We refit mechanical presses for small stamping shops, where an operator still feeds flat steel blanks by hand.
We need a two-station press blank loader: it takes blanks singly from a stack and hands them to the press, while a second stack stands ready.

1. Thirty a year, at a build cost of 40,000 euros or less. The builder is a steel fabricator with a small machine shop. Its lathe takes work up to 400 mm long, and there is no budget for dies, patterns or moulds.
2. Blanks are oily steel, 230 × 190 to 305 × 305 mm, 0.5 to 3 mm thick, up to 2.3 kg. Hand tools and one cheap change part per size are acceptable.
3. Each station holds at least 250 mm of blanks. Whatever carries a stack is rated for 250 kg. Stacks are loaded by hand, with their base 700 to 950 mm above the floor.
4. One blank per stroke at 15 strokes a minute, never two together.
5. The second stack, if full, takes over within 60 s without an operator. We want to refill one stack while the other feeds.
6. The press's feed finger, 30 mm wide, reaches under a flat, located blank from the press side. Its level is 1,100 to 1,160 mm above the floor, depending on the press. The press gives a 24 V signal each stroke and has a stop circuit.
7. With guards shut: 2,400 mm wide, 1,800 mm deep, 2,000 mm high at most. An operator's desk may stand apart. Our crane limits the mass to 1,800 kg.
8. Supply is 400 V three-phase, 16 A, and air at 5 bar. Expect oil mist, vibration and uneven floors.
9. Guards follow ISO 13857. An opened guard or an emergency stop halts loader and press. Nothing may fall or roll when power or air fails.

The designer's answer:

**Where the second stack waits**

Two stacks of 250 kg, one pick point and a fixed hand-over to the press decide the layout. I could leave both stacks still, give each a lift and send the picker back and forth. That buys two lifts and adds a traverse of 335 mm or more to at least half the strokes. A turntable needs only one lift, but one for two such stacks, 1,270 × 686 mm, sweeps a circle of 2 × √(635² + 343²) = 1,443 mm, and the frame over the pick point could stand only outside it.

So both magazines ride on one table that shuttles sideways by 670 mm. One lift and one pick head serve both, which is also what the cost limit wants. The table is 1,270 mm long and sweeps 1,940 mm, which fits the width.

The shuttle has only two positions, so an air cylinder against stop screws does it, with no servo. Bore 63 with a 20 mm rod pulls π/4 × (63² − 20²) × 0.5 = 1,400 N at 5 bar; I allow 300 N for rolling. Table and two stacks are about 680 kg. At 200 mm/s a shock absorber takes ½ × 680 × 0.2² = 14 J, plus 1,560 N × 0.014 m = 22 J of cylinder push, against its 58 J. A spring brake on the rod holds 2,200 N when air or power goes.

The table is 20 mm plate on four 52 mm sealed rollers, with 35 mm side rollers between two ground C45 rails. Plain bars suit oil and grit, and need only sawing, drilling and grinding. A tapered 15.9 mm pin enters a 17 mm hole in the table. The stop screws set the station; the pin only locks it.

**Raising 250 kg and holding it anywhere**

The stack must creep up blank by blank and stay there. An air cylinder would need a brake and a measuring system, so I use a worm jack with a Tr36 × 6 screw. Its lead angle is atan(6 / (π × 33)) = 3.3°, so it locks itself, and the motor has a spring brake as well. The 0.37 kW motor gives 2.58 N m × 10 × 0.7 = 18 N m at the screw, and 2π × 18 × 0.3 / 0.006 = 5,700 N of lift; I rate it at 5,000. Stack, carriage and loose stack plate need about 2,700 N. Speed is 1,370 / 10 × 6 / 60 = 13.7 mm/s.

Two 40 mm rods carry a pusher through the table's 200 × 130 opening with 5 mm to spare on each side. If a stack jams between its posts, the lift could raise the table. Two claws stand 2 mm above its edges. At the motor's peak of 9,000 N each takes 4,500 N, at worst at its tip, 55 mm from its screws: 247,500 N mm over 38 × 20² / 6 = 2,530 mm³ is 98 MPa, against 235.

Magazine bars and shoes slide in slots, so the posts set to any size in the range. The stack plate is the change part. Holes under the cups stop them from picking it up.

**One blank off an oily stack**

The finger needs the blank behind the stack, so a conveyor runs rearward over the pick point. Belts that carry from above let the blank drop flat at the end; a belt below the blank would stand in the way of the rising stack. Two flat belts run under permanent magnet rails, possible because every blank is steel.

The conveyor fills the space above the stack, so the pick cylinder stands 175 mm to one side and a plate reaches over to four 50 mm cups. The smallest blank sets their spread: 88 + 25 = 113 mm from the centre, against 115. They hold 4 × 66 = 264 N. The magazine's play of 1.5 mm can bring their lips within 0.5 mm of the smallest blank's edge; the seal there is to be tested, and needs smaller cups if it leaks. I allow 100 N to part the heaviest blank from the oil. That pull tilts the head with 100 × 175 N mm. Two bushes on each rod, 76 mm apart, take 115 N each, against 882 for the weaker. The 40 mm cylinder lifts with 528 N.

Separator magnets on small air slides and two air jets spread the top sheets. An eddy-current pair stops the feed on a double.

The outfeed runs at 135 rpm, or 0.58 m/s. Its 10 N m gives about 245 N at the belts. The blank stops against two gauges under release magnets 330 mm long, so even the 305 mm blank lies within their length. On the press signal they let go, and it falls about 40 mm between the guides of a nest with a 40 mm slot for the finger.

**A frame from saw, laser and welder**

Thirty a year pays for drilling jigs but not for dies or moulds, so the frame is hollow section and the bridge flat bar and plate. I choose 18 mm walls: M16 foot bolts and M12 bridge bolts thread straight into them, with no nuts to reach inside. Solid bar would be stiffer but would break the crane limit. Rails and lift share one seat, milled 2 mm deep across four beams after welding, so weld distortion is cut away. Boxes and covers are 2 mm sheet, lasered, and bent where they need it. The lift rods are 483 mm long, too long for the lathe, so they are ground shafting finished at the ends.

The feet slide 70 mm on jack screws. That takes up the floor and brings the nest to each press.

**Three bays, one guarded space**

I want one gate open while the other stack feeds. But the table passes between the bays through openings almost 400 mm high, and the largest blank lies only 415 − 45 − 152.5 = 217.5 mm inside. ISO 13857 asks 850 mm even at an opening of 120 mm, and a tunnel that long doesn't fit. So either gate, once open, drops all drives, dumps the air and stops the press. A 6 mm polycarbonate pane closes the front of the middle bay; hose, lead and tubes pass three notches in its lower edge.

Most sensors plug into two distribution blocks, and multicores run to a desk on braked castors. Both gates lift off their hinges.

Assembly starts with the welded, machined base. Lift, rails and table follow, then the bridge with conveyor and head built aside, then guards, pane and boxes. Belts have a pinned lace, so they are changed in place. Lift nut and bushes have grease nipples.

**Check against the brief**

1. Cost: not costed. One shared lift and head, two-position air drives and processes without dies or moulds serve it. No part that the shop makes needs a die, pattern or mould.
2. Blank range: met by the slots, with a stack plate cut for each size. The cups' seal on the smallest blank, and gripping and parting 0.5 mm sheet, are to be tested.
3. Stack height: met, 1,125 − 847 = 278 mm. The 250 kg is within the lift's 5,000 N, and two such stacks bend the table at 2,257 N × 145 mm / 37,000 mm³ = 9 MPa; the rollers' rating, for about 1,800 N each, is to be confirmed. Full height of the largest blank weighs only 203 kg. Base height: met, 777 to 847 mm over the feet's travel.
4. Rate: head 0.5 s, grip 0.3 s, belts 720 / 580 = 1.24 s and fall 0.1 s make 2.1 s of the 4 s available. To be tested, as is double detection.
5. Change-over: 338 mm down, 670 mm across and 60 mm up take about 33 s by calculation; to be tested. Refilling during feed: missed. The feed pauses while a gate is open. I must ask the buyer whether that pause will do; if not, a locked shutter over the table at each opening has to be worked out, at extra cost.
6. Hand-over level: met, if the floor under the loader rises no more than 16 mm and falls no more than 18 mm. On its 30 mm posts the nest stands at 1,093 to 1,163 mm. At the lowest press that would leave the feet only 7 mm, and the bolt heads under the lift only 9.5 mm off the floor. So a second set of nest posts, 45 mm long with M12 × 80 screws, goes with each machine for presses up to 1,130 mm. They put the nest at 1,078 to 1,148 mm, which leaves 22 mm at the lowest press; the bolt heads are then 24 mm off the floor, 16 mm above the 8 mm sensor cables. At the highest press the feet have 3 mm to spare, and steel packers of 5 and 10 mm for each foot, also sent along, make that 18 mm. The finger has 5 mm on each side. The gauges end 25 mm above the nest, or 40 mm on the long posts, where the blank falls about 55 mm; so flat landing and the blank's place along the feed are to be tested on both sets.
7. Size: met, 2,140 wide over the gates' open stops, about 1,575 deep and 1,832 high to the beacon. Mass: estimated at 1,590 kg, to be weighed.
8. Supply: met; the motors total 0.55 kW, and forces are worked at 5 bar. Sealed rollers and nitrile cups suit the oil; vibration is to be tested.
9. Stops: designed in, each to be tested against every drive. Screw, check valve, rod brake and permanent magnets hold their loads; how long the cups keep a blank is to be tested. ISO 13857: missed. Gates and fences carry wire screen with 8 mm openings, which ask 15 mm: the table's end passes 36 mm from the gates, a post shoe set for the largest blank 28 mm, and the magazine posts 27 mm under their roofs. Coarse mesh would give a clearer view, but over 12 mm it asks at least 120 mm. The upper guard is 1,720 mm high, so that its roof clears the pick cylinder's cover, which rises to 1,705 mm. The space under the table is open, and the table passes about 80 mm from the pane's notches. The open rear, with the outfeed, relies on the press's guard. Panels below and closed notches have to be worked out round the cables and the hose. At the rear, a fixed tunnel round the outfeed must join this guard to the press's.

**What comes next**

The model below has none of these changes yet, nor point 6's second nest posts, their screws and the packers.

1. Draw point 9's panels, closed notches and tunnel, and check every reach against ISO 13857: release waits for this.
2. Measure typical shop floors against point 6's 16 and 18 mm: release waits for this too.
3. Put point 5's question to the buyer: release waits for the answer, because shutters would change the guards.
4. Cost the machine, changes included, against the 40,000 euros: release waits for this too.
5. Build and weigh one machine, and make every test still open above, the stops first: the series waits for this.

design.py (build123d, millimetres) builds the pieces and their assembly, and ends with product, the parts list, where each made piece names the folder of its shop programs. Its other words: bodies: what moves as one, the first standing still; joins: how the copies of a body hold; joints: a tree, each at 0 in the pose drawn; stops: copies that meet at the end of a range; couples: gears, screws, belts and cables; followers: pushed along until they touch; springs: their two ends; cables: drawn only; order: each copy with the way it comes from, and how far; show: about six seconds of the product at work; carries: the load of its use; yearly: how many are made in a year; spec: the ratings, loads, sizes and flows of such a product; drives: what moves each axis; tools: tool points with their payload. Part 1 of 7:

FILE: design.py
"""Two-station press blank loader: shuttle table, stack lift, vacuum pick head and magnetic outfeed."""
import math
from math import cos, radians, sin, tan

from build123d import *


def both(size):
    return -size, size


def span(size, middle=0):
    return middle - size / 2, middle + size / 2


def grid(xs, ys, zs):
    return [(x, y, z) for x in xs for y in ys for z in zs]


# Directions and shop standards
UP, DOWN, LEFT, RIGHT, FRONT, REAR = (0, 0, 1), (0, 0, -1), (-1, 0, 0), (1, 0, 0), (0, -1, 0), (0, 1, 0)
SIDES = (-1, 1)
PITCH = {3: 0.5, 4: 0.7, 5: 0.8, 6: 1, 8: 1.25, 10: 1.5, 12: 1.75, 16: 2, 20: 2.5}
CLEAR = {3: 3.2, 4: 4.5, 5: 5.5, 6: 6.6, 8: 9, 10: 11, 12: 13.5, 16: 17.5, 20: 22}
HEXAGON = {4: (7, 2.8), 5: (8, 3.5), 6: (10, 4), 8: (13, 5.3), 10: (16, 6.4), 12: (18, 7.5), 16: (24, 10), 20: (30, 12.5)}  # across flats, head height
CAP_HEAD = {3: (5.5, 2.5), 4: (7, 3), 5: (8.5, 4), 6: (10, 5), 8: (13, 6), 10: (16, 8), 12: (18, 10)}  # head, key
BUTTON_HEAD = {4: (7.6, 2.2, 2.5), 5: (9.5, 2.75, 3), 6: (10.5, 3.3, 4)}  # head, height, key
WASHER = {5: (5.3, 10, 0.6), 8: (8.4, 16, 1.6), 10: (10.5, 20, 2), 12: (13, 24, 2.5), 16: (17, 30, 3)}  # bore, outside, thickness
NUT_HEIGHT = {4: 3.2, 5: 4.7, 6: 5.2, 16: 14.8, 20: 18}
LOCK_NUT = {12: (17, 4), 18: (24, 4), 20: (27, 6), 22: (27, 4)}  # thin nuts of sensors, absorbers and sockets: across flats, height
CLINCH_HOLE, CLINCH_NUT = 5.4, (7.9, 2, 0.9)  # M4 self-clinching nut: body, height, shank
SUNK_HEAD = 2.24  # ISO 10642 head, in diameters
G18, G14, G38 = (9.73, 0.907), (13.16, 1.337), (16.66, 1.337)  # pipe threads: diameter, pitch
LEAD_IN, DOWEL, DECK_DOWEL = 0.5, 10, 12
EDGE_BREAK = 0.3  # on cut edges that a hand meets; drawn on the large sheets and sawn ends that are brushed to it, and left undrawn on plates that the mill chamfers
ROD_SEAT, ROD_SEAT_PLAY = 4, 0.03  # guide rods stand in bored seats
THICK_WASHER, GROMMET = (6.4, 17, 3), (15, 20, 25)  # grommet: bore, hole, rim
GREASE_NIPPLE_D = 6  # thread, major diameter
GREASE_NIPPLE_DEEP = 5.5  # length of the thread
GREASE_NIPPLE_AF = 7  # hexagon, across flats
GREASE_NIPPLE_BODY = 3  # height of the hexagon
GREASE_NIPPLE_ANGLE = 0  # the head's lean from the thread's axis
GREASE_NIPPLE_Z = 3  # height at which the head's axis leaves the thread's
GREASE_NIPPLE_OUT = 0  # along the head's axis to its foot
GREASE_NIPPLE_HEAD = 6.5  # diameter of the head's bead, which the coupler grips
SHEET, BEND_R, LAP_PLAY = 2, 2, 0.5  # boxes and covers; a lid or door laps with this play on each side

# Base frame
FRAME_X, FRAME_Y, FRAME_TOP = 845, 425, 680  # half length, half depth, height
TUBE_W, TUBE_WALL, TUBE_R = 100, 18, 18  # heavy seamless hollow section
LEG_W, LEG_BOTTOM, LEG_CAP = 150, 90, 10
LEG_X, LEG_Y = FRAME_X - LEG_W / 2, FRAME_Y - TUBE_W / 2
BEAM_H, STRETCHER_Z = 120, 305
BEAM_Z, BEAM_L, CROSS_L = FRAME_TOP - BEAM_H / 2, 2 * (FRAME_X - LEG_W), 2 * (FRAME_Y - TUBE_W)
END_X = FRAME_X - TUBE_W / 2
PICK_X = -45  # the lift and the cups
CROSS_X = 190  # cross beams, each side of the lift
BED_HALF, BED_CUT = 222, 2  # one seat for rails and lift, milled over end and cross beams in the welded frame
BED_Z = FRAME_TOP - BED_CUT
BOSS_X, BOSS_Z, BOSS_D, BOSS_NECK, BOSS_L, BOSS_HEAD = 645, 611, 50, 40, 28, 12  # sling bosses
# Adjustable feet, drawn fully out; the levelling screws let the machine down by 70
SLIDE_W, SLIDE_TOP, FOOT_T, FOOT_RIB = 130, 355, 20, (10, 40)
FOOT_W, FOOT_L, ANCHOR_IN = 150, 180, 22
FOOT_BOLT_X, FOOT_BOLT_Z, FOOT_SLOT_END = 38, (288, 326), 155
TOE_H, LUG_L, JACK_OUT = 70, 55, 35
JACK_BLOCK, JACK_BLOCK_T, JACK_BLOCK_Z = 50, 25, 600

# Shuttle table
TABLE_L, TABLE_W, TABLE_T, TABLE_TOP, TABLE_X = 1270, 686, 20, 805, -350
TABLE_UNDER = TABLE_TOP - TABLE_T
STROKE = 670  # also the pitch of the stations
RESERVE = 5  # of the cylinder's stroke at each end, so that the stop screws set the stations
STATIONS = (PICK_X - STROKE, PICK_X)
OPENING = (200, 130)  # for the lift
# Rails and rollers
RAIL, RAIL_L, RAIL_Y, RAIL_BOLT_Y, RAIL_BOLT_X = 49.8, 1690, 170, 208, 20  # ground from 50 x 50; RAIL_Y is the inner face
RAIL_TOP = BED_Z + RAIL
TRACK_ROLLER = (52, 24, (20, 1.5), 40)  # KR52 cam follower: diameter, width, thread, stud
SIDE_ROLLER = (35, 18, (16, 1.5), 32)  # KR35 cam follower
STUD_THREAD = {20: 21, 16: 17}  # the rest of each stud is plain, and sits in a reamed seat
ROLLER_BLOCK, ROLLER_BLOCK_X, ROLLER_X = (100, 60, 50), (-790, 100), 21
ROLLER_BOLT = (38, 120)
ROLLER_Z, SIDE_ROLLER_Y = RAIL_TOP + TRACK_ROLLER[0] / 2, RAIL_Y - SIDE_ROLLER[0] / 2 - 0.1
# Hold-downs over the table's edges, in case a stack jams in its posts as the lift rises
HOLD_POST, HOLD_Y, HOLD_GAP = 60, 378, 2
CLAW_L, CLAW_T, CLAW_BOLT_X = 85, 20, 15
# Air cylinders to ISO 15552
ROD_LOCK_L = 90  # a spring brake on the shuttle cylinder's front cap
SHUTTLE_CYLINDER = dict(bore=63, stroke=STROKE + 2 * RESERVE, side=75, dead=121, cap=40, screws=56.5, screw=8, collar=45, nose=27, rod=20, out=37 + ROD_LOCK_L, end=(16, 1.5), end_l=32, port=G38)
CYLINDER_FRONT, CYLINDER_Y, CYLINDER_Z = -10, -285, 737
CYLINDER_REAR = CYLINDER_FRONT + SHUTTLE_CYLINDER["dead"] + SHUTTLE_CYLINDER["stroke"]
ROD_OUT = STROKE + RESERVE  # with the table at its left end
BRACKET_T, BRACKET_R, BRACKET_L, BRACKET_BOLT_X, BRACKET_BOLT_Y = 5, 5, 50, 29, 20
CYLINDER_PAD = (70, 85, 50)
SHUTTLE_JOINT = (40, 50, 20)  # floating joint: diameter, body, stud
DRIVE_LUG_X, DRIVE_LUG_W, DOG_T, DOG_BOTTOM = CYLINDER_FRONT - SHUTTLE_CYLINDER["out"] - ROD_OUT - SHUTTLE_JOINT[1], 70, 20, 708
# End stops
STOP_X, STOP_Y, STOP_W, STOP_T, STOP_H, DOG_X = 765, 290, 100, 25, 100, 735
STOP_SCREW, ABSORBER, END_SWITCH = (-25, 758), (25, 758), (0, 722)  # across the block, height
ABSORBER_BODY, ABSORBER_STROKE, SENSING_GAP = 80, 14, 2  # the stop screw leaves the absorber 1 of its 15
# Magazines; bars and shoes slide, to take any blank between the least and the largest
BLANK, BLANK_MIN, BLANK_MAX, POCKET_PLAY = (240, 200), (230, 190), (305, 305), 1.5  # as set; the play is on each side
POCKET_X, POCKET_Y = (size / 2 + POCKET_PLAY for size in BLANK)
SET_X, SET_Y = ([(limit[k] - BLANK[k]) / 2 for limit in (BLANK_MIN, BLANK_MAX)] for k in range(2))  # how far a side moves in and out
BAR_L, BAR_W, BAR_T, BAR_Y = 490, 40, 15, POCKET_Y - 10
BAR_BOLT_X, BAR_ROW, BAR_STEP, BAR_ROWS = 22, 92, 16, 4  # a bar's cross slots span one step between the table's rows of threads
SHOE_T, SHOE_IN, SHOE_BOLT_X, SHOE_RECESS = 15, 38, (85, 105), (17, 10)  # the screws lie sunk in a long slot
SHOE_SLOT = (SHOE_BOLT_X[0] - SET_X[1], SHOE_BOLT_X[1] - SET_X[0])
SEAT_Z = TABLE_TOP + BAR_T + SHOE_T
POST, POST_T, POST_TOP, POST_LEAD = 25, 4, 1165, (3, 20)
BRACE, BRACE_WALL, BRACE_ANGLE, BRACE_FOOT = 20, 2, 58, 232
BRACE_RUN = BRACE_FOOT - POCKET_X - POST_T
STACK_PLATE_T, STACK_PLAY, STACK_VENT = 12, 1, 25  # a change part, cut to each size of blank

RAIL_BOLTS = [x + u for x in (-END_X, PICK_X - CROSS_X, PICK_X + CROSS_X, END_X) for u in both(RAIL_BOLT_X)]
ELBOW_REACH = 22

# Stack lift
LIFT, PICK_Z = 360, 1125  # its travel; the level at which the stack switch stops the top blank
DECK, LIFT_PLATE_T, DECK_BOLT_Y, DECK_DOWEL_Y = (480, 320), 25, 60, 120
DECK_TOP, DECK_TOOLING = BED_Z + LIFT_PLATE_T, grid(both(120), both(100), [0])  # holes that hold it on the mill
HANGER_W, HANGER_Y, HANGER_BOLT_X, LIFT_FLOOR = 200, 145, 70, 105
CASING_SCREW_Z, CASING_GROMMET_Z, CASING_GAP = (150, 335, 520), 460, 3  # two covers close the lift between its hangers
LIFT_ROD, LIFT_ROD_X, LIFT_ROD_SCREW, LIFT_ROD_LEAD = 40, 65, (12, 24), (0.5, 2)
LIFT_BUSH, LIFT_BUSH_FLANGE, LIFT_BUSH_PRESS, LIFT_BUSH_PLAY = 50, 60, 0.07, 0.2
WIPER, GREASE_GROOVE, NUT_NIPPLE_WAY = (40, 50, 5), (4, 1), (-cos(radians(25)), sin(radians(25)), 0)
CROSSHEAD, CROSSHEAD_T, CROSSHEAD_TOP, FLAG_X, FLAG_W = (190, 90), 25, 285, 60, 30
LIFT_BUSH_RIM = BED_Z - CROSSHEAD_TOP - LIFT  # under the deck, where it is the top stop
PUSHER, PUSHER_T, PUSHER_TOP = (190, 120), 15, 775
LIFT_SCREW, LIFT_LEAD, LIFT_RATIO = 36, 6, 10  # Tr36 x 6
LIFT_NUT, LIFT_NUT_FLANGE, LIFT_NUT_L, LIFT_NUT_RIM, LIFT_NUT_BOLT = 50, 80, 50, 12, 23
TOP_BEARING, TOP_SEAT = (20, 42, 12), 41.98  # 6004, in a seat N7
JACK_SEAL = (40, 52, 7)
ANVIL_WAY, JACK_CAP, FLOOR_HOLE = 42, (47, 7), 55  # an anvil backs the screw's foot while the top bearing is pressed on; a cap then seals the jack
JACK_D, JACK_BASE, JACK_BASE_T, JACK_BOLT, JACK_TOP = 130, (180, 200), 15, (72, 84), 110
WORM_Y, WORM_Z, WORM_D, WHEEL_D, JACK_FACE = -50, 62, 23, 76, 115
THRUST_BEARING, WORM_BEARING = (40, 68, 19), (20, 37, 9)  # 32008, 6904
WORM_L = JACK_FACE + JACK_D / 2 - 15
LIFT_MOTOR = dict(d=138, length=213, flange=130, bolts=55, bolt=8, spigot=70, shaft=14, shaft_l=30, brake=87, box=94)
MOTOR_KEY = {11: 4, 14: 5}
# Lock pin
LOCK_Y, LOCK_D, LOCK_BORE, LOCK_STROKE, LOCK_TOP = 100, 15.9, 16, 25, 778
LOCK_HOLE = 17  # in the table: the stop screws set the station, and the pin only locks it
LOCK_GUIDE, LOCK_GUIDE_FLANGE, LOCK_GUIDE_RIM, LOCK_GUIDE_L = 28, 60, 8, 65
LOCK_SIDE, LOCK_L, LOCK_BOLT, LOCK_ROD, LOCK_OUT = 47, 69, 16.25, 12, 7  # compact cylinder 32 x 25

LOCK_PORTS = grid([LOCK_SIDE / 2], [0], [-10, 8 - LOCK_L])
LIFT_SWITCH_Y = HANGER_Y - LIFT_PLATE_T / 2 - 2
LIFT_OVERRUN = (4, 8)  # from each end switch to its hard stop; at the lower switch the pusher is 6 under the table
LIFT_SWITCH_Z = (CROSSHEAD_TOP - CROSSHEAD_T + LIFT_OVERRUN[0], CROSSHEAD_TOP + LIFT - LIFT_OVERRUN[1])

# Bridge over the middle bay
BRIDGE_X, SIDE_BEAM, BRIDGE_TOP, BRIDGE_Y = 228, (50, 100), 1293, (-385, 560)
BRIDGE_UNDER, BRIDGE_HALF = BRIDGE_TOP - SIDE_BEAM[1], BRIDGE_X + SIDE_BEAM[0] / 2
BRIDGE_FOOT_T, UPRIGHT_T, UPRIGHT_SLOT = 15, 20, (1100, 1140)
UPRIGHT_Y = BRIDGE_Y[0] - UPRIGHT_T / 2
UPRIGHT_FOOT, UPRIGHT_BOLT_X = (140, 60), 50
UPRIGHT_BOLTS = [(s * BRIDGE_X + x, UPRIGHT_Y) for s in SIDES for x in both(UPRIGHT_BOLT_X)]
COLUMN, COLUMN_Y, COLUMN_TOP = (80, 70), 385, 1260
COLUMN_FOOT, COLUMN_BOLT_X = ((165, 338), 80), (185, 225)
COLUMN_BOLTS = [(s * x, COLUMN_Y) for s in SIDES for x in COLUMN_BOLT_X]
CROSS_BAR, CROSS_BAR_Y = (60, 20), (-150, 240, 520)
MAGNET_BAR, MAGNET_BAR_Y = (50, 12), 240
# Pick head
HEAD_STROKE, HEAD_X, HEAD_ROD, HEAD_ROD_Y, HEAD_ROD_SCREW, HEAD_ROD_LEAD = 100, 130, 20, 55, (8, 18), (1, 1)
PICK_CYLINDER = dict(bore=40, stroke=HEAD_STROKE, side=54, dead=105, cap=33, screws=38, screw=6, collar=35, nose=21, rod=16, out=30, end=(12, 1.25), end_l=24, port=G14)
MAST_W, MAST_T, MAST_Z, MAST_BOLT_Y, HEAD_PLATE_T, HEAD_PLATE_OUT = 180, 20, (1226, 1480), 60, 15, 40
MAST_X = BRIDGE_X - SIDE_BEAM[0] / 2 - MAST_T / 2
HEAD_BLOCK, HEAD_BUSH, HEAD_BLOCK_BOLT, KEEPER_T = (60, 160, 80), (20, 32, 80), (20, 24), 6  # LM20LUU bushes
HEAD_BLOCK_Z = MAST_Z[0] + HEAD_STROKE + KEEPER_T + 2  # the cylinder's cushion ends the stroke, 2 above the foot plate
UPPER_BUSH, UPPER_BUSH_FLANGE, UPPER_BUSH_CIRCLE = (20, 32, 42), (54, 8), 43  # LMF20UU, a second bush on each rod against the cups' overhang
CUP_PLATE_Z, CUP_PLATE_T, CUP_PLATE_W, CUP_PLATE_END = HEAD_BLOCK_Z + HEAD_BLOCK[2], 15, 170, -160
CUP_PLATE_TOP = CUP_PLATE_Z + CUP_PLATE_T
HEAD_JOINT = (28, MAST_Z[1] + HEAD_PLATE_T - PICK_CYLINDER["out"] - CUP_PLATE_TOP, 14)
CUP_X, CUP_Y, CUP_D, CUP_H, CUP_LIP_Z = 88, 50, 50, 21, 1212
STEM, STEM_SLEEVE, STEM_TRAVEL = 12, (20, 1.5), 25
STEM_SPRING = dict(wire=1.2, outer=17, active_coils=10, free_length=70, fitted_length=55)
EJECTOR, EJECTOR_BOLT_Y = (60, 100, 35), 44
EJECTOR_PORTS = [(x, y) for x in both(20) for y in both(24)] + [(0, 10), (0, -10), (20, 0)]  # four cups, air, the switch's plug and blow-off
PORT_L, CONNECTOR_H = 8, 16
COVER, COVER_BOTTOM = (90, 84), 1500
# Outfeed
BELT_Z, BELT_X, BELT_W, BELT_T = 1205, 32, 24, 2
PULLEY_D, PULLEY_W, PULLEY_CROWN, HUB_D, HUB_L = 80, 28, 0.4, 40, 14
SHAFT_D, SHAFT_Z, IDLER_Y, DRIVE_Y = 20, BELT_Z + BELT_T + PULLEY_D / 2, -270, 870
SHAFT_HALF, END_THREAD, END_WASHER = 107, 16, (8.4, 28, 3)
KEY, KEY_L, KEY_SEAT, KEY_WAY = 6, 32, 3.5, 2.8
SIDE_IN, SIDE_T, SIDE_Y, SIDE_BOTTOM = 48, 12, (-195, 945), 1213
TAKE_UP_Y, TAKE_UP_BOLTS, TAKE_UP_TRAVEL = (-335, -112), (-178, -152), (10, 20)  # travel: to slacken, to tighten
TENSION_BLOCK, TENSION_AT = (20, 15, 20), (7, -100, 1276)  # its screw: out from the side, the block's face, height
SPACER, SPACER_Y, SPACER_Z = 30, (-85, 330, 580, 740), 1244
MAGNET_RAIL_Y, DROP_MAGNET_Y, DROP_PLUG_Y = (-200, 480), (485, 815), (520, 545)
GAUGE, GAUGE_Y, GAUGE_BOLT_Y = (50, 25), DROP_MAGNET_Y[1], (13, 37)  # the blank's leading edge stops against two of these
BELT_GUARD_Y, BELT_GUARD_SCREW_Y = 555, (600, 910)
IDLER_GUARD_Y, IDLER_GUARD_SCREW_Y, TAKE_UP_TOP = -207, (-310, -225), BRIDGE_TOP - 1
UNIT_BOLT, UNIT_T, UNIT_HOLE = 45, 12, 35  # UCFL204
GRUB_Z, GRUB_L, GRUB_WAYS = 29, 5, (RIGHT, (cos(radians(120)), sin(radians(120)), 0))
GEAR_PLATE, GEAR_PLATE_T, GEAR_PLATE_X, GEAR_BOLT, GEAR_POST = (220, 80), 12, 102, 27, 20
GEAR_POST_Y, GEAR_POST_Z = (DRIVE_Y - 158, DRIVE_Y - 85), 25
GEARBOX, GEAR_SEAT, GEAR_CENTRES, GEAR_FACE, OUTFEED_RATIO = (56, 80), 62, 30, 55, 10
OUTFEED_MOTOR = dict(d=120, length=185, flange=110, bolts=47, bolt=6, spigot=60, shaft=11, shaft_l=23, brake=76, box=80)
# The nest, from which the press's feed finger takes the blank
NEST_Y, NEST_T, NEST_TOP, NEST_PLAY, FINGER_SLOT = (450, 860), 15, 1163, 1, (40, 480)
NEST_POST, NEST_POST_Y = 25, (475, 535)
NEST_TOOLING = grid(both(BRIDGE_X), (575, 835), [0])  # holes that hold it on the mill
GUIDE, GUIDE_Y, GUIDE_BOLT, GUIDE_LEAD, GUIDE_ANGLE = (30, 300, 20), 705, (18, 100), 12, 30
# Separators and sensors
SEPARATOR, SEPARATOR_BOLTS = (70, 40, 120), grid(both(28), [0], (-20, -70))
FAN_STROKE, FAN_BORE, FAN_GUIDE, FAN_GUIDE_Z, FAN_GAP = 30, 25, 16, 33, 2  # guided cylinders bring the magnets to the stack, and back for the shuttle
FAN_BODY, FAN_PLATE_T, FAN_BOLTS = (42, 85, 95), 10, grid(both(12), (15, 70), [0])
FAN_PORTS = grid(both(10), [FAN_BODY[1]], (-30, -50)) + [(0, FAN_BODY[1], -80)]  # two twin fittings and the switch's plug
HOLDER, HOLDER_T, HOLDER_BOLT_X, JET_X = (130, 140), 6, 45, 52  # its screws stand beside the slide's end plate at every setting
SEPARATOR_PLAY, HOLDER_SPARE = 1, 2  # a magnet stops behind the posts' guide faces; the holder's slots run on past both ends of the range
HOLDER_UNDER, JET_Z, EYE = BRIDGE_UNDER - MAGNET_BAR[1] - HOLDER_T, PICK_Z - 3, 10  # EYE: a nozzle or lens above its unit's lower end
JET_H, STACK_SWITCH_H = HOLDER_UNDER - JET_Z + EYE, HOLDER_UNDER - PICK_Z + EYE
DOUBLE_X, HUB_BOLT = PICK_X - 90, 75
HUB, HUB_Y, HUB_PORTS = (170, 50, 22), 10, [(x, y) for y in both(12) for x in range(-55, 56, 22)]
DOUBLE_UNIT, DOUBLE_PORTS = (126, 40, 60), (33, 11, -11, -33)  # its plugs: upper sensor, lower sensor, supply with output, and teach input

UPPER_BUSH_BOLTS = grid(*[both(UPPER_BUSH_CIRCLE / 2 * cos(radians(45)))] * 2, [0])
PULLEY_KEYS = both(BELT_X - HUB_L / 2)
GEARBOX_X = GEAR_PLATE_X + GEAR_PLATE_T + GEAR_SEAT
DRIVE_END = GEARBOX_X + GEARBOX[0] / 2
MAGNET_RAIL_TAPS, DROP_MAGNET_TAPS = (grid([0], [y + v for y in ys for v in both(10)], [0]) for ys in (SPACER_Y[:2], SPACER_Y[2:]))
GUIDE_X = BLANK[0] / 2 + NEST_PLAY
SEPARATOR_Y, FAN_Y = POCKET_Y + SEPARATOR_PLAY + FAN_STROKE, SEPARATOR[1] + FAN_PLATE_T + FAN_GAP

# Low guard frames
GUARD_X, GUARD_Y, GUARD_RAIL, GUARD_WALL = 1040, 440, (45, 75), 6
BAY_X, POST_H = 415, 1190  # outer face and top of the middle posts
GUARD_MID_Y, GUARD_RAIL_TOP = GUARD_Y - GUARD_RAIL[0] / 2, FRAME_TOP + GUARD_RAIL[1]
TAB, TAB_X, TAB_BOLT_X, TAB_BOLT_Z = (90, 12, 58), 392, 28, (632, 654)
TAB_SHIM, TAB_HOLE, UPPER_FOOT_HOLE = 3, 11, 11  # shims picked at fitting and wide holes take up the weldments' error
CLEAT, CLEAT_X = (95, 45, 10), 900
POST_CAP, POST_CAP_T, POST_CAP_BOLT = (75, 80), 6, (20, 62)
# Fences and gates
GATE_TUBE, GATE_WALL, STILE_WALL, ROOF_TUBE = 35, 3, 4, 25
FENCE_L, FENCE_H = GUARD_X - BAY_X, 440
GATE_Z, GATE_H, GATE_REAR, GATE_FREE_X = 760, 440, 395, 422
GATE_END_L, GATE_FRONT_L = GATE_REAR + GUARD_Y, GUARD_X - GATE_TUBE - GATE_FREE_X
GUSSET, GUSSET_T = (80, 22), 6
HINGE_D, HINGE_L, HINGE_PIN, HINGE_WING, HINGE_Z = 16, 50, 10, (4, 28), (860, 1100)
HINGE_AT = (GUARD_X + HINGE_D / 2, GATE_REAR + 5)
GATE_SWING, GATE_OPEN = 160, (156, 27)  # left and right
GATE_STOP, GATE_STOP_Z, OPEN_STOP_T = (32, 6, 40), 1000, 8
LATCH, LATCH_Z, LATCH_BOLT = (54, 40, 82), 1008, 25
# Upper guard; the rear of the middle bay is open, and stands against the guard of the press
UPPER_TUBE, UPPER_TOP, UPPER_Z = 30, 1720, POST_H + 2 * POST_CAP_T  # its roof clears the pick cylinder's cover
UPPER_X, UPPER_Y = BAY_X - UPPER_TUBE / 2, GUARD_Y - UPPER_TUBE / 2
STILE_X, STILE_Y = 305, -310
HOOD_OUT, HOOD_Z = 150, 1225
SCREEN_T = 1.5
POLE_D, POLE_WALL, POLE_X, POLE_Z, POLE_PLATE = 30, 2, -388, (1135, 1754), (72, 10, 48)
BEACON_D, BEACON_H, BEACON_SEAT, BEACON_SEAT_T, BEACON_BOLT = 110, 68, 96, 6, 34
# A clear pane on the bridge's uprights shuts the front of the middle bay
PANE_T, PANE_GAP, PANE_R, PANE_SLOT = 6, 6, 4, 28  # it stands on the front beam, with the gap on its other edges; the slots clear the magazine switches' washers
PANE_HOLE, PANE_SCREW_Z = 9, (765, 970, 1175)  # wide holes take up the weldment's error and the pane's growth
PANE_NOTCHES = {"hose": (-285, 50, 738), "lead": (-193, 14, 730), "tubes": (285, 64, 730)}  # in its lower edge: middle, width, top

POST_X, SCREEN_H = BAY_X - GUARD_RAIL[1] / 2, UPPER_TOP - UPPER_Z - 2 * UPPER_TUBE
POLE_BOLT, POLE_PLATE_Z = (33, 13), 1163
HOOD_H = UPPER_TOP - SHEET - HOOD_Z
HOOD_SLOPE = (HOOD_OUT ** 2 + HOOD_H ** 2) ** 0.5

# Control box
CONTROL_X, CONTROL_Z, CONTROL_W, CONTROL_D, CONTROL_H = 5, 465, 360, 183, 565
STRAP, STRAP_X, STRAP_BOLT_Z, STRAP_TAP_Z = (50, 10), 130, (STRETCHER_Z, 590, 645), 495
DESK_SLOPE, DOOR_FLANGE, DOOR_SCREW_IN, DOOR_RIM = 15, 26, 11, 14
GASKET_W, GASKET_T, GASKET_GAP, GASKET_IN = 8, 3, 2, 3  # foam strip inside a door
RIM_BAR, RIM_BAR_L, RIM_SCREW = 12, 150, 60
PANEL_HOLE, GLAND_HOLE, CORD = 22.5, 20.5, 10
CONTROL_DOOR, CONTROL_FRONT_H, CONTROL_LIP = (0, 499), 516, 15
CONTROL_SCREW_Z, CONTROL_GLAND_AT = (60, 256, 452), grid(range(-125, 126, 50), [-90], [0]) + grid(range(-100, 51, 50), [-140], [0])
CONTROL_TOP_Y = -CONTROL_D / 2 - 3  # the middle of its panel
CONTROL_BUTTONS = {"Black button": [(x, y) for y in (-50, 0, 50) for x in (-110, -70, -30)], "Green button": [(30, -35)], "Red button": [(15, 45)], "Emergency stop": [(75, 40)],
                   "Selector": [(130, -40)], "Lamp": [(80, -35), (135, 45)]}
LEGEND_T, LEGENDS = SHEET, {"Left legend plate": ((-130, -10), (-75, 75)), "Right legend plate": ((-5, 160), (-75, 75)), "Desk legend plate": ((-155, 100), (-100, 80))}
DIN_RAIL_L, DIN_RAIL_BOLT = 300, 142  # IEC 60715 top-hat rail 35 x 7.5
CONTROL_RAIL_Z, BOARD_Z, EARTH_Z = 220, 385, 70
BOARD, BOARD_T, BOARD_POST = (180, 100), 1.6, 12
BOARD_HOLES = grid((-84, 0, 84), both(44), [0])
BOARD_PLUGS = {"supply": (-65, -44), "left inputs": (-29, -44), "right inputs": (42, -44), "left outputs": (-35, 44), "right outputs": (42, 44)}
# Junction boxes
BOX_W, BOX_H, BOX_D, BOX_R, BOX_LID, BOX_LAP = 225, 220, 112, 6, 28, 22
BOX_BOLT_X, BOX_BOLT_Z, BOX_GLAND_X, BOX_GLAND_Y, BOX_SCREW_Z, BOX_RAIL_L = 80, 90, 45, -48, 55, 180
BOX_SHELL_W, BOX_STUD = BOX_W - 2 * SHEET - 2 * LAP_PLAY, (60, 40)
JUNCTION_AT, SENSOR_BOX_AT, BOX_SPACER = (-397, -FRAME_Y, 510), (-FRAME_X - 30, -145, 505), 30
# Air equipment
AIR_X, AIR_PLATE, AIR_BOLT_X, AIR_BOLT_Z = 510, (150, 6), 60, (STRETCHER_Z, 595)
VALVES, VALVES_Z, VALVES_BOLT = (125, 92, 80), 535, (35, 47)
THROTTLE, THROTTLE_AT = (6, 5), grid([VALVES[0] / 2], (-62, -48), [26])  # the two lock-nutted needles of the separators' flow control plate
FILTER_Z, FILTER_BOLT = 455, 40
# Console
CONSOLE_AT, CONSOLE_TURN = (1462, -1058), -40.5  # the middle of its back
CONSOLE_W, CONSOLE_D, CONSOLE_Z, CONSOLE_H = 360, 194, 80, 710
CONSOLE_DOOR, CONSOLE_SCREW_Z, CONSOLE_GLAND_X, CONSOLE_RAIL_Z = (35, 650), (80, 340, 600), range(-100, 101, 50), (150, 290, 420, 570)
CONSOLE_FLOOR_T, DOOR_STUD, DESK_STUD = 10, (-100, 200), (140, 20)  # the heavy floor keeps it from tipping
DESK_W, DESK_D, DESK_FRONT, DESK_BACK_Y = 466, 250, 85, 10
DESK_BACK = DESK_FRONT + DESK_D * tan(radians(DESK_SLOPE))
DESK_PANEL = (DESK_W + 2 * SHEET, 262)
DESK_BUTTONS = {"Black button": [(x, 55) for x in range(-135, 76, 35)] + [(-80, -15), (-35, -15), (10, -15), (-35, -75), (10, -75)], "Green button": [(-130, -15)], "Red button": [(55, -15)],
                "Emergency stop": [(65, -75)], "Selector": [(175, -60), (-185, 65), (-185, -55)], "Lamp": [(-185, 5)]}
SKID, SKID_L, SKID_X = (40, 25), 430, 175
CASTOR_D, CASTOR_Y, CASTOR_BOLT = 40, 190, 18
MAIN_SWITCH = (-90, 650)  # in the right wall, at hand height as IEC 60204-1 asks
PRESS_SOCKET = (130, 90)  # in the back, for the press's cam signal and the stop circuits both ways
PLUG_D, PLUG_AT = 62, (-60, 190)  # IEC 60309, behind the console

CONTROL_RIM_X, DESK_RIM_X = (CONTROL_W - RIM_BAR) / 2 - SHEET, (DESK_W - RIM_BAR) / 2
VALVE_PORTS = grid([-VALVES[0] / 2], (-78, -62, -46), (-24, -8, 8, 24)) + grid([-VALVES[0] / 2], [-22], (-30, -2))  # twelve tubes, supply and blow hose


# Features that the pieces share

def aim(point, way, across=None):
    """A place whose z axis points along way."""
    return Plane(origin=point, x_dir=across, z_dir=way).location


def block(x, y, z, mode=Mode.ADD):
    with Locations((min(x), min(y), min(z))):
        Box(abs(x[1] - x[0]), abs(y[1] - y[0]), abs(z[1] - z[0]), align=Align.MIN, mode=mode)


def boss(d, points, way, length, mode=Mode.ADD):
    with Locations(*[aim(p, way) for p in points]):
        Cylinder(d / 2, length, align=(Align.CENTER, Align.CENTER, Align.MIN), mode=mode)


def taper(d0, d1, points, way, length, mode=Mode.ADD):
    with Locations(*[aim(p, way) for p in points]):
        Cone(d0 / 2, d1 / 2, length, align=(Align.CENTER, Align.CENTER, Align.MIN), mode=mode)


def holes(d, points, way, depth):
    boss(d, points, way, depth, Mode.SUBTRACT)


def blind_taps(d, points, way, depth, pitch=None):
    """A thread of that depth, with the tap drill's hole and point beyond it."""
    pitch = pitch or PITCH[d]
    core, drilled = round(d - pitch + 0.01, 1), depth + 3 * pitch
    holes(d, points, way, depth)
    holes(core, points, way, drilled)
    taper(core, 0, [Vector(p) + Vector(way) * drilled for p in points], way, 0.3 * core, Mode.SUBTRACT)


def sunk_holes(d, points, way, depth):
    holes(CLEAR[d], points, way, depth)
    taper(SUNK_HEAD * d, d, points, way, (SUNK_HEAD - 1) * d / 2, Mode.SUBTRACT)


def rod_seats(d, points, way):
    holes(d + ROD_SEAT_PLAY, points, way, ROD_SEAT)
    taper(d + ROD_SEAT_PLAY + 2 * LEAD_IN, d + ROD_SEAT_PLAY, points, way, LEAD_IN, Mode.SUBTRACT)


def hexagon(flats, z0, z1, mode=Mode.ADD):
    with BuildSketch(Plane.XY.offset(z0)) as outline:
        RegularPolygon(flats / 2, 6, major_radius=False)
    extrude(outline.sketch, amount=z1 - z0, mode=mode)


def section_radius(wall):
    return TUBE_R if wall == TUBE_WALL else wall


def box_section(plane, w, h, wall, length):
    """Hollow section, w along the plane's x."""
    with BuildSketch(plane) as section:
        RectangleRounded(w, h, section_radius(wall))
        if section_radius(wall) > wall:
            RectangleRounded(w - 2 * wall, h - 2 * wall, section_radius(wall) - wall, mode=Mode.SUBTRACT)
        else:
            Rectangle(w - 2 * wall, h - 2 * wall, mode=Mode.SUBTRACT)
    extrude(section.sketch, amount=length)


def member(length, w, h, wall, mitres=()):
    """Hollow section along x about the origin, w along y; a mitred end is longest at +y."""
    box_section(Plane.YZ.offset(-length / 2), w, h, wall, length)
    for s in mitres:
        split(bisect_by=Plane(origin=(s * length / 2, w / 2, 0), z_dir=(-s, 1, 0)), keep=Keep.TOP)


def channel(plane, w, legs, length, t=SHEET, r=BEND_R):
    """Sheet bent to a U, w outside: its back lies on the plane's x axis, and its two legs point to the plane's -y."""
    deep = 2 * max(legs)
    with BuildSketch(plane) as section:
        with Locations((0, -deep / 2)):
            RectangleRounded(w, deep, r + t)
            RectangleRounded(w - 2 * t, deep - 2 * t, r, mode=Mode.SUBTRACT)
        for s, leg in zip(SIDES, legs):
            with Locations((s * w / 2, -leg - deep / 2)):
                Rectangle(w, deep, mode=Mode.SUBTRACT)
    extrude(section.sketch, amount=length)


def break_ends(bar, axis, size):
    """Round both sawn ends; the blank, as it leaves the saw, has a size of 0."""
    if size:
        edges = bar.edges().group_by(axis)
        chamfer(edges[0] + edges[-1], size)


def break_edges(sheet, size):
    """Along both sides of a sheet's narrow, cut faces; the blank, as it leaves laser and brake, has a size of 0."""
    if size:
        cut_faces = [face for face in sheet.faces() if 2 * face.area < SHEET * face.outer_wire().length]
        chamfer([edge for face in cut_faces for edge in face.edges() if edge.length > SHEET + size], size)


def turned(profile):
    """A body of revolution about z through (radius, z) corners."""
    with BuildSketch(Plane.XZ) as half:
        Polygon(*profile, align=None)
    revolve(half.sketch, Axis.Z)


# Standard parts

def shank(d, length):
    turned([(0, 0), (0, -length), (d / 2 - 0.5, -length), (d / 2, 0.5 - length), (d / 2, 0)])


def hex_bolt(d, length):
    with BuildPart() as bolt:
        hexagon(HEXAGON[d][0], 0, HEXAGON[d][1])
        shank(d, length)
    return bolt.part


def cap_screw(d, length):
    head, key = CAP_HEAD[d]
    with BuildPart() as screw:
        turned([(0, 0), (head / 2, 0), (head / 2, 0.9 * d), (head / 2 - 0.1 * d, d), (0, d)])
        shank(d, length)
        hexagon(key, 0.45 * d, d, Mode.SUBTRACT)
    return screw.part


def button_screw(d, length):
    head, high, key = BUTTON_HEAD[d]
    with BuildPart() as screw:
        turned([(0, 0), (head / 2, 0), (head / 2, 0.15 * high), (0.4 * head, 0.6 * high), (0.22 * head, high), (0, high)])
        shank(d, length)
        hexagon(key, 0.4 * high, high, Mode.SUBTRACT)
    return screw.part


def sunk_screw(d, length):
    with BuildPart() as screw:
        shank(d, length)
        taper(SUNK_HEAD * d, d, [(0, 0, 0)], DOWN, (SUNK_HEAD - 1) * d / 2)
        hexagon(CAP_HEAD[d][1] - 1, -0.44 * d, 0, Mode.SUBTRACT)
    return screw.part


def set_screw(d, length):
    with BuildPart() as screw:
        shank(d, length)
        hexagon(d / 2, -0.6 * d, 0, Mode.SUBTRACT)
    return screw.part


def hex_nut(d):
    with BuildPart() as nut:
        hexagon(HEXAGON[d][0], 0, NUT_HEIGHT[d])
        holes(d, [(0, 0, 0)], UP, NUT_HEIGHT[d])
    return nut.part


def lock_nut(d):
    flats, high = LOCK_NUT[d]
    with BuildPart() as nut:
        hexagon(flats, 0, high)
        holes(d, [ORIGIN], UP, high)
    return nut.part


def make_clinch_nut():
    body, high, neck = CLINCH_NUT
    with BuildPart() as nut:
        boss(body, [ORIGIN], UP, high)
        boss(CLINCH_HOLE, [ORIGIN], DOWN, neck)
        holes(4, [(0, 0, high)], DOWN, high + neck)
    return nut.part


def ring(bore, outside, length):
    with BuildPart() as part:
        boss(outside, [(0, 0, 0)], UP, length)
        holes(bore, [(0, 0, 0)], UP, length)
    return part.part


def dowel(d, length):
    with BuildPart() as pin:
        boss(d, [ORIGIN], UP, length)
        chamfer(pin.edges().filter_by(GeomType.CIRCLE), 1)
    return pin.part


def washer(d):
    return ring(*WASHER[d])


def make_grease_nipple_nipple():
    lean = math.radians(GREASE_NIPPLE_ANGLE)
    along = (math.sin(lean), 0, math.cos(lean))
    with BuildPart() as nipple:
        Cylinder(GREASE_NIPPLE_D / 2, GREASE_NIPPLE_DEEP, align=(Align.CENTER, Align.CENTER, Align.MAX))
        chamfer(nipple.edges().group_by(Axis.Z)[0], 0.6)
        with BuildSketch():
            RegularPolygon(GREASE_NIPPLE_AF / 2, 6, major_radius=False, rotation=30)  # a flat faces +x
        extrude(amount=GREASE_NIPPLE_BODY)
        with BuildSketch(Plane(origin=(0, 0, GREASE_NIPPLE_Z), x_dir=(along[2], 0, -along[0]), z_dir=(0, -1, 0))):  # half the head
            f = GREASE_NIPPLE_OUT
            Polygon((0, 0), (3, 0), (3, f), (2.45, f + 1.4), (2.45, f + 2.8), (GREASE_NIPPLE_HEAD / 2, f + 3.8), (GREASE_NIPPLE_HEAD / 2, f + 4.9), (1.6, f + 7.5), (0, f + 7.5), align=None)
        revolve(axis=Axis((0, 0, GREASE_NIPPLE_Z), along))
        with Locations(Plane(origin=(0, 0, GREASE_NIPPLE_Z), x_dir=(along[2], 0, -along[0]), z_dir=along).offset(GREASE_NIPPLE_OUT + 7.5)):
            Cylinder(1, 1, mode=Mode.SUBTRACT)
            with Locations((0, 0, -0.9)):
                Sphere(0.9)  # the ball that closes it
        with Locations((0, 0, -GREASE_NIPPLE_DEEP)):
            Cylinder(1.25, GREASE_NIPPLE_DEEP + GREASE_NIPPLE_Z, align=(Align.CENTER, Align.CENTER, Align.MIN), mode=Mode.SUBTRACT)
    return nipple.part


def make_grommet():
    """The sheet lies between z = 0 and its thickness below."""
    bore, hole, rim = (d / 2 for d in GROMMET)
    with BuildPart() as grommet:
        turned([(bore, 2), (rim, 2), (rim, 0), (hole, 0), (hole, -SHEET), (rim, -SHEET), (rim, -SHEET - 2), (bore, -SHEET - 2)])
    return grommet.part


def make_earth_stud():
    with BuildPart() as stud:
        boss(6.5, [ORIGIN], UP, 1)
        boss(5, [ORIGIN], UP, 12)
        chamfer(stud.edges().group_by(Axis.Z)[-1], 0.5)
    return stud.part


# Base frame and feet

def make_leg(edge_break=EDGE_BREAK):
    with BuildPart() as leg:
        box_section(Plane.XY.offset(LEG_BOTTOM), LEG_W, TUBE_W, TUBE_WALL, FRAME_TOP - LEG_CAP - LEG_BOTTOM)
        break_ends(leg, Axis.Z, edge_break)
        holes(16, grid(both(FOOT_BOLT_X), [-TUBE_W / 2], FOOT_BOLT_Z), REAR, TUBE_WALL)
    return leg.part


def make_leg_cap():
    with BuildPart() as cap:
        with BuildSketch():
            RectangleRounded(LEG_W, TUBE_W, section_radius(TUBE_WALL))
        extrude(amount=LEG_CAP)
    return cap.part


def long_beam_with(face_taps, top_taps):
    member(BEAM_L, TUBE_W, BEAM_H, TUBE_WALL)
    tabs = grid([s * TAB_X + x for s in SIDES for x in both(TAB_BOLT_X)], [0], TAB_BOLT_Z)
    for d, points in [(8, tabs), *face_taps]:
        holes(d, [(x, -TUBE_W / 2, z - BEAM_Z) for x, _, z in points], REAR, TUBE_WALL)
    holes(12, [(x, LEG_Y - abs(y), BEAM_H / 2) for x, y in top_taps], DOWN, TUBE_WALL)


def make_front_beam():
    with BuildPart() as beam:
        long_beam_with([(8, grid([CONTROL_X + x for x in both(STRAP_X)], [0], STRAP_BOLT_Z[1:])),
                        (6, grid([JUNCTION_AT[0] + x for x in both(BOX_BOLT_X)], [0], [JUNCTION_AT[2] + BOX_BOLT_Z])),
                        (8, grid([AIR_X + x for x in both(AIR_BOLT_X)], [0], AIR_BOLT_Z[1:]))], UPRIGHT_BOLTS)
    return beam.part


def make_rear_beam():
    with BuildPart() as beam:
        long_beam_with([], COLUMN_BOLTS)
    return beam.part


def bed_beam():
    """With the milled seat and the rails' threads."""
    member(CROSS_L, TUBE_W, BEAM_H, TUBE_WALL)
    block(both(BED_HALF), span(TUBE_W), (BEAM_H / 2 - BED_CUT, BEAM_H / 2), Mode.SUBTRACT)
    holes(8, grid(both(RAIL_BOLT_Y), both(RAIL_BOLT_X), [BEAM_H / 2]), DOWN, TUBE_WALL)


def make_end_beam():
    with BuildPart() as beam:
        bed_beam()
        holes(DOWEL, grid(both(RAIL_BOLT_Y), [0], [BEAM_H / 2]), DOWN, TUBE_WALL)
        holes(8, grid([CYLINDER_Y + y for y in both(BRACKET_BOLT_Y)], [END_X - CYLINDER_REAR - BRACKET_BOLT_X], [BEAM_H / 2]), DOWN, TUBE_WALL)
    return beam.part


def make_cross_beam():
    with BuildPart() as beam:
        bed_beam()
        holes(10, grid(both(DECK_BOLT_Y), [0], [BEAM_H / 2]), DOWN, TUBE_WALL)
        holes(DECK_DOWEL, [(DECK_DOWEL_Y, 0, BEAM_H / 2)], DOWN, TUBE_WALL)
        holes(5, grid(both(HUB_BOLT), [-TUBE_W / 2], [0]), REAR, TUBE_WALL)
    return beam.part


def make_front_stretcher():
    with BuildPart() as stretcher:
        member(BEAM_L, TUBE_W, TUBE_W, TUBE_WALL)
        holes(8, grid([CONTROL_X + x for x in both(STRAP_X)] + [AIR_X + x for x in both(AIR_BOLT_X)], [-TUBE_W / 2], [0]), REAR, TUBE_WALL)
        holes(5, [(JUNCTION_AT[0] - BOX_GLAND_X, -TUBE_W / 2, 0)], REAR, TUBE_WALL)  # earth
    return stretcher.part


def make_rear_stretcher():
    with BuildPart() as stretcher:
        member(BEAM_L, TUBE_W, TUBE_W, TUBE_WALL)
    return stretcher.part


def make_end_stretcher():
    with BuildPart() as stretcher:
        member(CROSS_L, TUBE_W, TUBE_W, TUBE_WALL)
    return stretcher.part


def make_sling_boss():
    with BuildPart() as sling:
        boss(BOSS_NECK, [ORIGIN], UP, BOSS_L - BOSS_HEAD)
        boss(BOSS_D, [(0, 0, BOSS_L)], DOWN, BOSS_HEAD)
        chamfer(sling.edges().group_by(Axis.Z)[-1], 2)
    return sling.part


def make_jack_block():
    with BuildPart() as stop:
        block(span(JACK_BLOCK), (-JACK_BLOCK, 0), (0, JACK_BLOCK_T))
    return stop.part


def make_foot_slide():
    with BuildPart() as slide:
        with BuildSketch(Plane.XZ):
            with Locations((0, (FOOT_T + SLIDE_TOP) / 2)):
                Rectangle(SLIDE_W, SLIDE_TOP - FOOT_T)
            with Locations(*[(x, (FOOT_SLOT_END + FOOT_BOLT_Z[1]) / 2) for x in both(FOOT_BOLT_X)]):
                SlotCenterToCenter(FOOT_BOLT_Z[1] - FOOT_SLOT_END, CLEAR[16], rotation=90, mode=Mode.SUBTRACT)
        extrude(amount=FOOT_T)
    return slide.part


def make_foot_plate():
    with BuildPart() as foot:
        with BuildSketch():
            RectangleRounded(FOOT_W, FOOT_L, 8)
            with Locations((0, -FOOT_L / 2)):
                SlotCenterToCenter(2 * ANCHOR_IN, CLEAR[20], rotation=90, mode=Mode.SUBTRACT)  # for an M20 anchor
        extrude(amount=FOOT_T)
    return foot.part


def make_foot_toe():
    with BuildPart() as toe:
        block(span(SLIDE_W), (-FOOT_T, 0), (0, TOE_H))
    return toe.part


def make_foot_rib():
    with BuildPart() as rib:
        block(span(FOOT_RIB[0]), (-FOOT_RIB[1], 0), (0, SLIDE_TOP))
    return rib.part


def make_foot_lug():
    with BuildPart() as lug:
        block(span(SLIDE_W), (-LUG_L, -1), (0, FOOT_T))
        holes(20, [(0, -JACK_OUT, 0)], UP, FOOT_T)
    return lug.part


# Shuttle

def make_rail(edge_break=EDGE_BREAK):
    with BuildPart() as rail:
        block(span(RAIL_L), (-RAIL, 0), (0, RAIL))
        break_ends(rail, Axis.X, edge_break)
        holes(CLEAR[8], grid(RAIL_BOLTS, [RAIL_Y - RAIL_BOLT_Y], [RAIL]), DOWN, RAIL)
        holes(DOWEL, grid(both(END_X), [RAIL_Y - RAIL_BOLT_Y], [RAIL]), DOWN, RAIL)
    return rail.part

def make_rear_rail(edge_break=EDGE_BREAK):
    with BuildPart() as rail:
        block(span(RAIL_L), (0, RAIL), (0, RAIL))
        break_ends(rail, Axis.X, edge_break)
        holes(CLEAR[8], grid(RAIL_BOLTS, [RAIL_BOLT_Y - RAIL_Y], [RAIL]), DOWN, RAIL)
        holes(DOWEL, grid(both(END_X), [RAIL_BOLT_Y - RAIL_Y], [RAIL]), DOWN, RAIL)
    return rail.part


def make_table():
    stations = [x - TABLE_X for x in STATIONS]
    with BuildPart() as table:
        with BuildSketch():
            RectangleRounded(TABLE_L, TABLE_W, 5)
            with Locations(*[(x, 0) for x in stations]):
                RectangleRounded(*OPENING, 10, mode=Mode.SUBTRACT)
        extrude(amount=TABLE_T)
        holes(10, grid([x + u for x in stations for u in both(BAR_BOLT_X)], [y for k in range(BAR_ROWS) for y in both(BAR_ROW + k * BAR_STEP)], [0]), UP, TABLE_T)
        holes(10, grid([x - TABLE_X + u for x in ROLLER_BLOCK_X for u in both(ROLLER_BOLT[0])], both(ROLLER_BOLT[1]), [0]), UP, TABLE_T)
        holes(LOCK_HOLE, grid(stations, [LOCK_Y], [0]), UP, TABLE_T)
    return table.part


def make_drive_lug():
    with BuildPart() as lug:
        block((-DOG_T, 0), span(DRIVE_LUG_W), (DOG_BOTTOM - CYLINDER_Z, TABLE_UNDER - CYLINDER_Z))
        holes(SHUTTLE_CYLINDER["end"][0], [ORIGIN], LEFT, DOG_T)
    return lug.part


def make_stop_dog():
    with BuildPart() as dog:
        block(span(DOG_T), span(STOP_W), (DOG_BOTTOM - TABLE_UNDER, 0))
    return dog.part


def make_stop_block():
    with BuildPart() as stop:
        block(span(STOP_T), span(STOP_W), (0, STOP_H))
        for d, (y, z) in ((16, STOP_SCREW), (20, ABSORBER), (12, END_SWITCH)):
            holes(d, [(-STOP_T / 2, y, z - FRAME_TOP)], RIGHT, STOP_T)
    return stop.part


def make_hold_down_post():
    high = TABLE_TOP + HOLD_GAP - FRAME_TOP
    with BuildPart() as post:
        block(span(HOLD_POST), span(HOLD_POST), (0, high))
        blind_taps(10, grid(both(CLAW_BOLT_X), [0], [high]), DOWN, 20)
    return post.part


def make_hold_down_claw():
    """Over the middle of its post; it reaches toward +y."""
    with BuildPart() as claw:
        block(span(HOLD_POST), (-HOLD_POST / 2, CLAW_L - HOLD_POST / 2), (0, CLAW_T))
        holes(CLEAR[10], grid(both(CLAW_BOLT_X), [0], [0]), UP, CLAW_T)
    return claw.part


def make_roller_block():
    """Its origin lies on top, in the middle of the face toward the rail."""
    length, width, height = ROLLER_BLOCK
    with BuildPart() as carrier:
        block(span(length), (-width, 0), (-height, 0))
        holes(TRACK_ROLLER[2][0], [(-ROLLER_X, 0, ROLLER_Z - TABLE_UNDER)], FRONT, TRACK_ROLLER[3] + 1)
        holes(TRACK_ROLLER[2][0] - TRACK_ROLLER[2][1], [(-ROLLER_X, 0, ROLLER_Z - TABLE_UNDER)], FRONT, width)
        holes(SIDE_ROLLER[2][0], [(ROLLER_X, SIDE_ROLLER_Y - RAIL_Y, -height)], UP, SIDE_ROLLER[3] + 1)
        holes(SIDE_ROLLER[2][0] - SIDE_ROLLER[2][1], [(ROLLER_X, SIDE_ROLLER_Y - RAIL_Y, -height)], UP, height)
        holes(CLEAR[10], grid(both(ROLLER_BOLT[0]), [ROLLER_BOLT[1] - RAIL_Y], [0]), DOWN, height)
    return carrier.part


def follower_stud(d, width, size, stud):
    with BuildPart() as part:
        shank(size[0], stud)
        boss(0.55 * d, [ORIGIN], UP, width + 2)
        boss(0.7 * d, [ORIGIN, (0, 0, width + 1)], UP, 1)
        hexagon(8, width - 4, width + 2, Mode.SUBTRACT)
    return part.part


def follower_ring(d, width, size, stud):
    with BuildPart() as part:
        boss(d, [(0, 0, 1.1)], UP, width - 0.2)
        chamfer(part.edges().filter_by(GeomType.CIRCLE), 1)
        holes(0.55 * d + 0.1, [ORIGIN], UP, width + 2)
    return part.part


def cylinder_body(bore, stroke, side, dead, cap, screws, screw, collar, nose, rod, out, end, end_l, port):
    """The front face lies on z = 0, the rod points to +z and the ports to +y."""
    length = dead + stroke
    with BuildPart() as body:
        with BuildSketch(Plane.XY.offset(-cap), Plane.XY.offset(-length)):
            RectangleRounded(side, side, 0.1 * side)
        extrude(amount=cap)
        with BuildSketch(Plane.XY.offset(-cap)):
            RectangleRounded(side - 3, side - 3, 0.12 * side)
            with PolarLocations(side / 2 - 1.5, 4):
                Rectangle(4, 5.2, mode=Mode.SUBTRACT)  # sensor slots
        extrude(amount=2 * cap - length)
        boss(collar, [(0, 0, -length - 4)], UP, length + 4 + nose)
        holes(bore, [(0, 0, -cap)], DOWN, length - 2 * cap)
        holes(rod + 0.2, [(0, 0, nose)], DOWN, nose + cap)
        holes(screw, grid(both(screws / 2), both(screws / 2), [-16, -length]), UP, 16)
        holes(port[0], grid([0], [side / 2], [-cap / 2, cap / 2 - length]), FRONT, 10)
    return body.part


def cylinder_rod(bore, stroke, side, dead, cap, screws, screw, collar, nose, rod, out, end, end_l, port):
    """Drawn in, at the body's origin."""
    back = cap - dead - stroke
    with BuildPart() as part:
        boss(bore - 0.2, [(0, 0, back)], UP, dead - 2 * cap)  # piston
        boss(rod, [(0, 0, back)], UP, out - back)
        boss(end[0], [(0, 0, out)], UP, end_l)
        chamfer(part.edges().group_by(Axis.Z)[-1], 1)
    return part.part


def make_rod_lock():
    """At the cylinder's origin; its port faces +y."""
    c = SHUTTLE_CYLINDER
    with BuildPart() as lock:
        with BuildSketch():
            RectangleRounded(c["side"], c["side"], 0.1 * c["side"])
        extrude(amount=ROD_LOCK_L)
        boss(c["collar"], [(0, 0, ROD_LOCK_L)], UP, c["nose"])
        holes(c["collar"], [ORIGIN], UP, c["nose"])
        holes(c["rod"] + 0.2, [ORIGIN], UP, ROD_LOCK_L + c["nose"])
        holes(c["screw"], grid(both(c["screws"] / 2), both(c["screws"] / 2), [ROD_LOCK_L]), DOWN, 16)
        holes(G18[0], [(0, c["side"] / 2, ROD_LOCK_L / 2)], FRONT, 8)
    return lock.part


def floating_joint(d, body, stud, size):
    """The rod goes in at z = 0; the stud points to +z."""
    with BuildPart() as joint:
        hexagon(0.7 * d, 0, 0.3 * body)
        boss(d, [(0, 0, 0.3 * body)], UP, 0.7 * body)
        boss(size, [(0, 0, body)], UP, stud)
        holes(size, [ORIGIN], UP, 2 * size + 2)
    return joint.part


def air_elbow(size, tube):
    """Swivel push-in elbow: its thread points to -z, the tube leaves along +x."""
    with BuildPart() as elbow:
        shank(size[0], 7)
        hexagon(size[0] + 3, 0, 5)
        boss(tube + 6, [(0, 0, 5)], UP, tube + 9)
        boss(tube + 5, [(0, 0, 8 + tube / 2 + 2)], RIGHT, ELBOW_REACH)
        holes(tube + 0.1, [(ELBOW_REACH, 0, 8 + tube / 2 + 2)], LEFT, 12)
    return elbow.part


def make_cylinder_bracket():
    """The cylinder's face lies on x = 0, its axis on x."""
    c = SHUTTLE_CYLINDER
    foot = FRAME_TOP - CYLINDER_Z
    with BuildPart() as bracket:
        with BuildSketch(Plane.XZ.offset(-c["side"] / 2)):
            with Locations((0, foot)):
                RectangleRounded(400, 400, BRACKET_R + BRACKET_T, align=Align.MIN)
                Rectangle(BRACKET_L, c["side"] / 2 + 2 - foot, align=Align.MIN, mode=Mode.INTERSECT)
            with Locations((BRACKET_T, foot + BRACKET_T)):
                RectangleRounded(400, 400, BRACKET_R, align=Align.MIN, mode=Mode.SUBTRACT)
        extrude(amount=c["side"])
        holes(c["collar"] + 1, [ORIGIN], RIGHT, BRACKET_T)
        holes(CLEAR[8], grid([0], both(c["screws"] / 2), both(c["screws"] / 2)), RIGHT, BRACKET_T)
        holes(CLEAR[8], grid([BRACKET_BOLT_X], both(BRACKET_BOLT_Y), [foot]), UP, BRACKET_T)
    return bracket.part


def make_cylinder_pad():
    length, width, t = CYLINDER_PAD
    with BuildPart() as pad:
        block(span(length), (0, width), (-t, 0))
        blind_taps(8, grid([0], [CYLINDER_Y + CROSS_L / 2 + y for y in both(BRACKET_BOLT_Y)], [0]), DOWN, 20)
    return pad.part


def make_absorber_body():
    with BuildPart() as body:
        shank(20, ABSORBER_BODY)
        holes(6.1, [ORIGIN], DOWN, 50)
    return body.part


def make_absorber_plunger():
    """Drawn pressed in."""
    with BuildPart() as plunger:
        boss(6, [(0, 0, -30)], UP, 32)
        boss(16, [(0, 0, 2)], UP, 8)
    return plunger.part
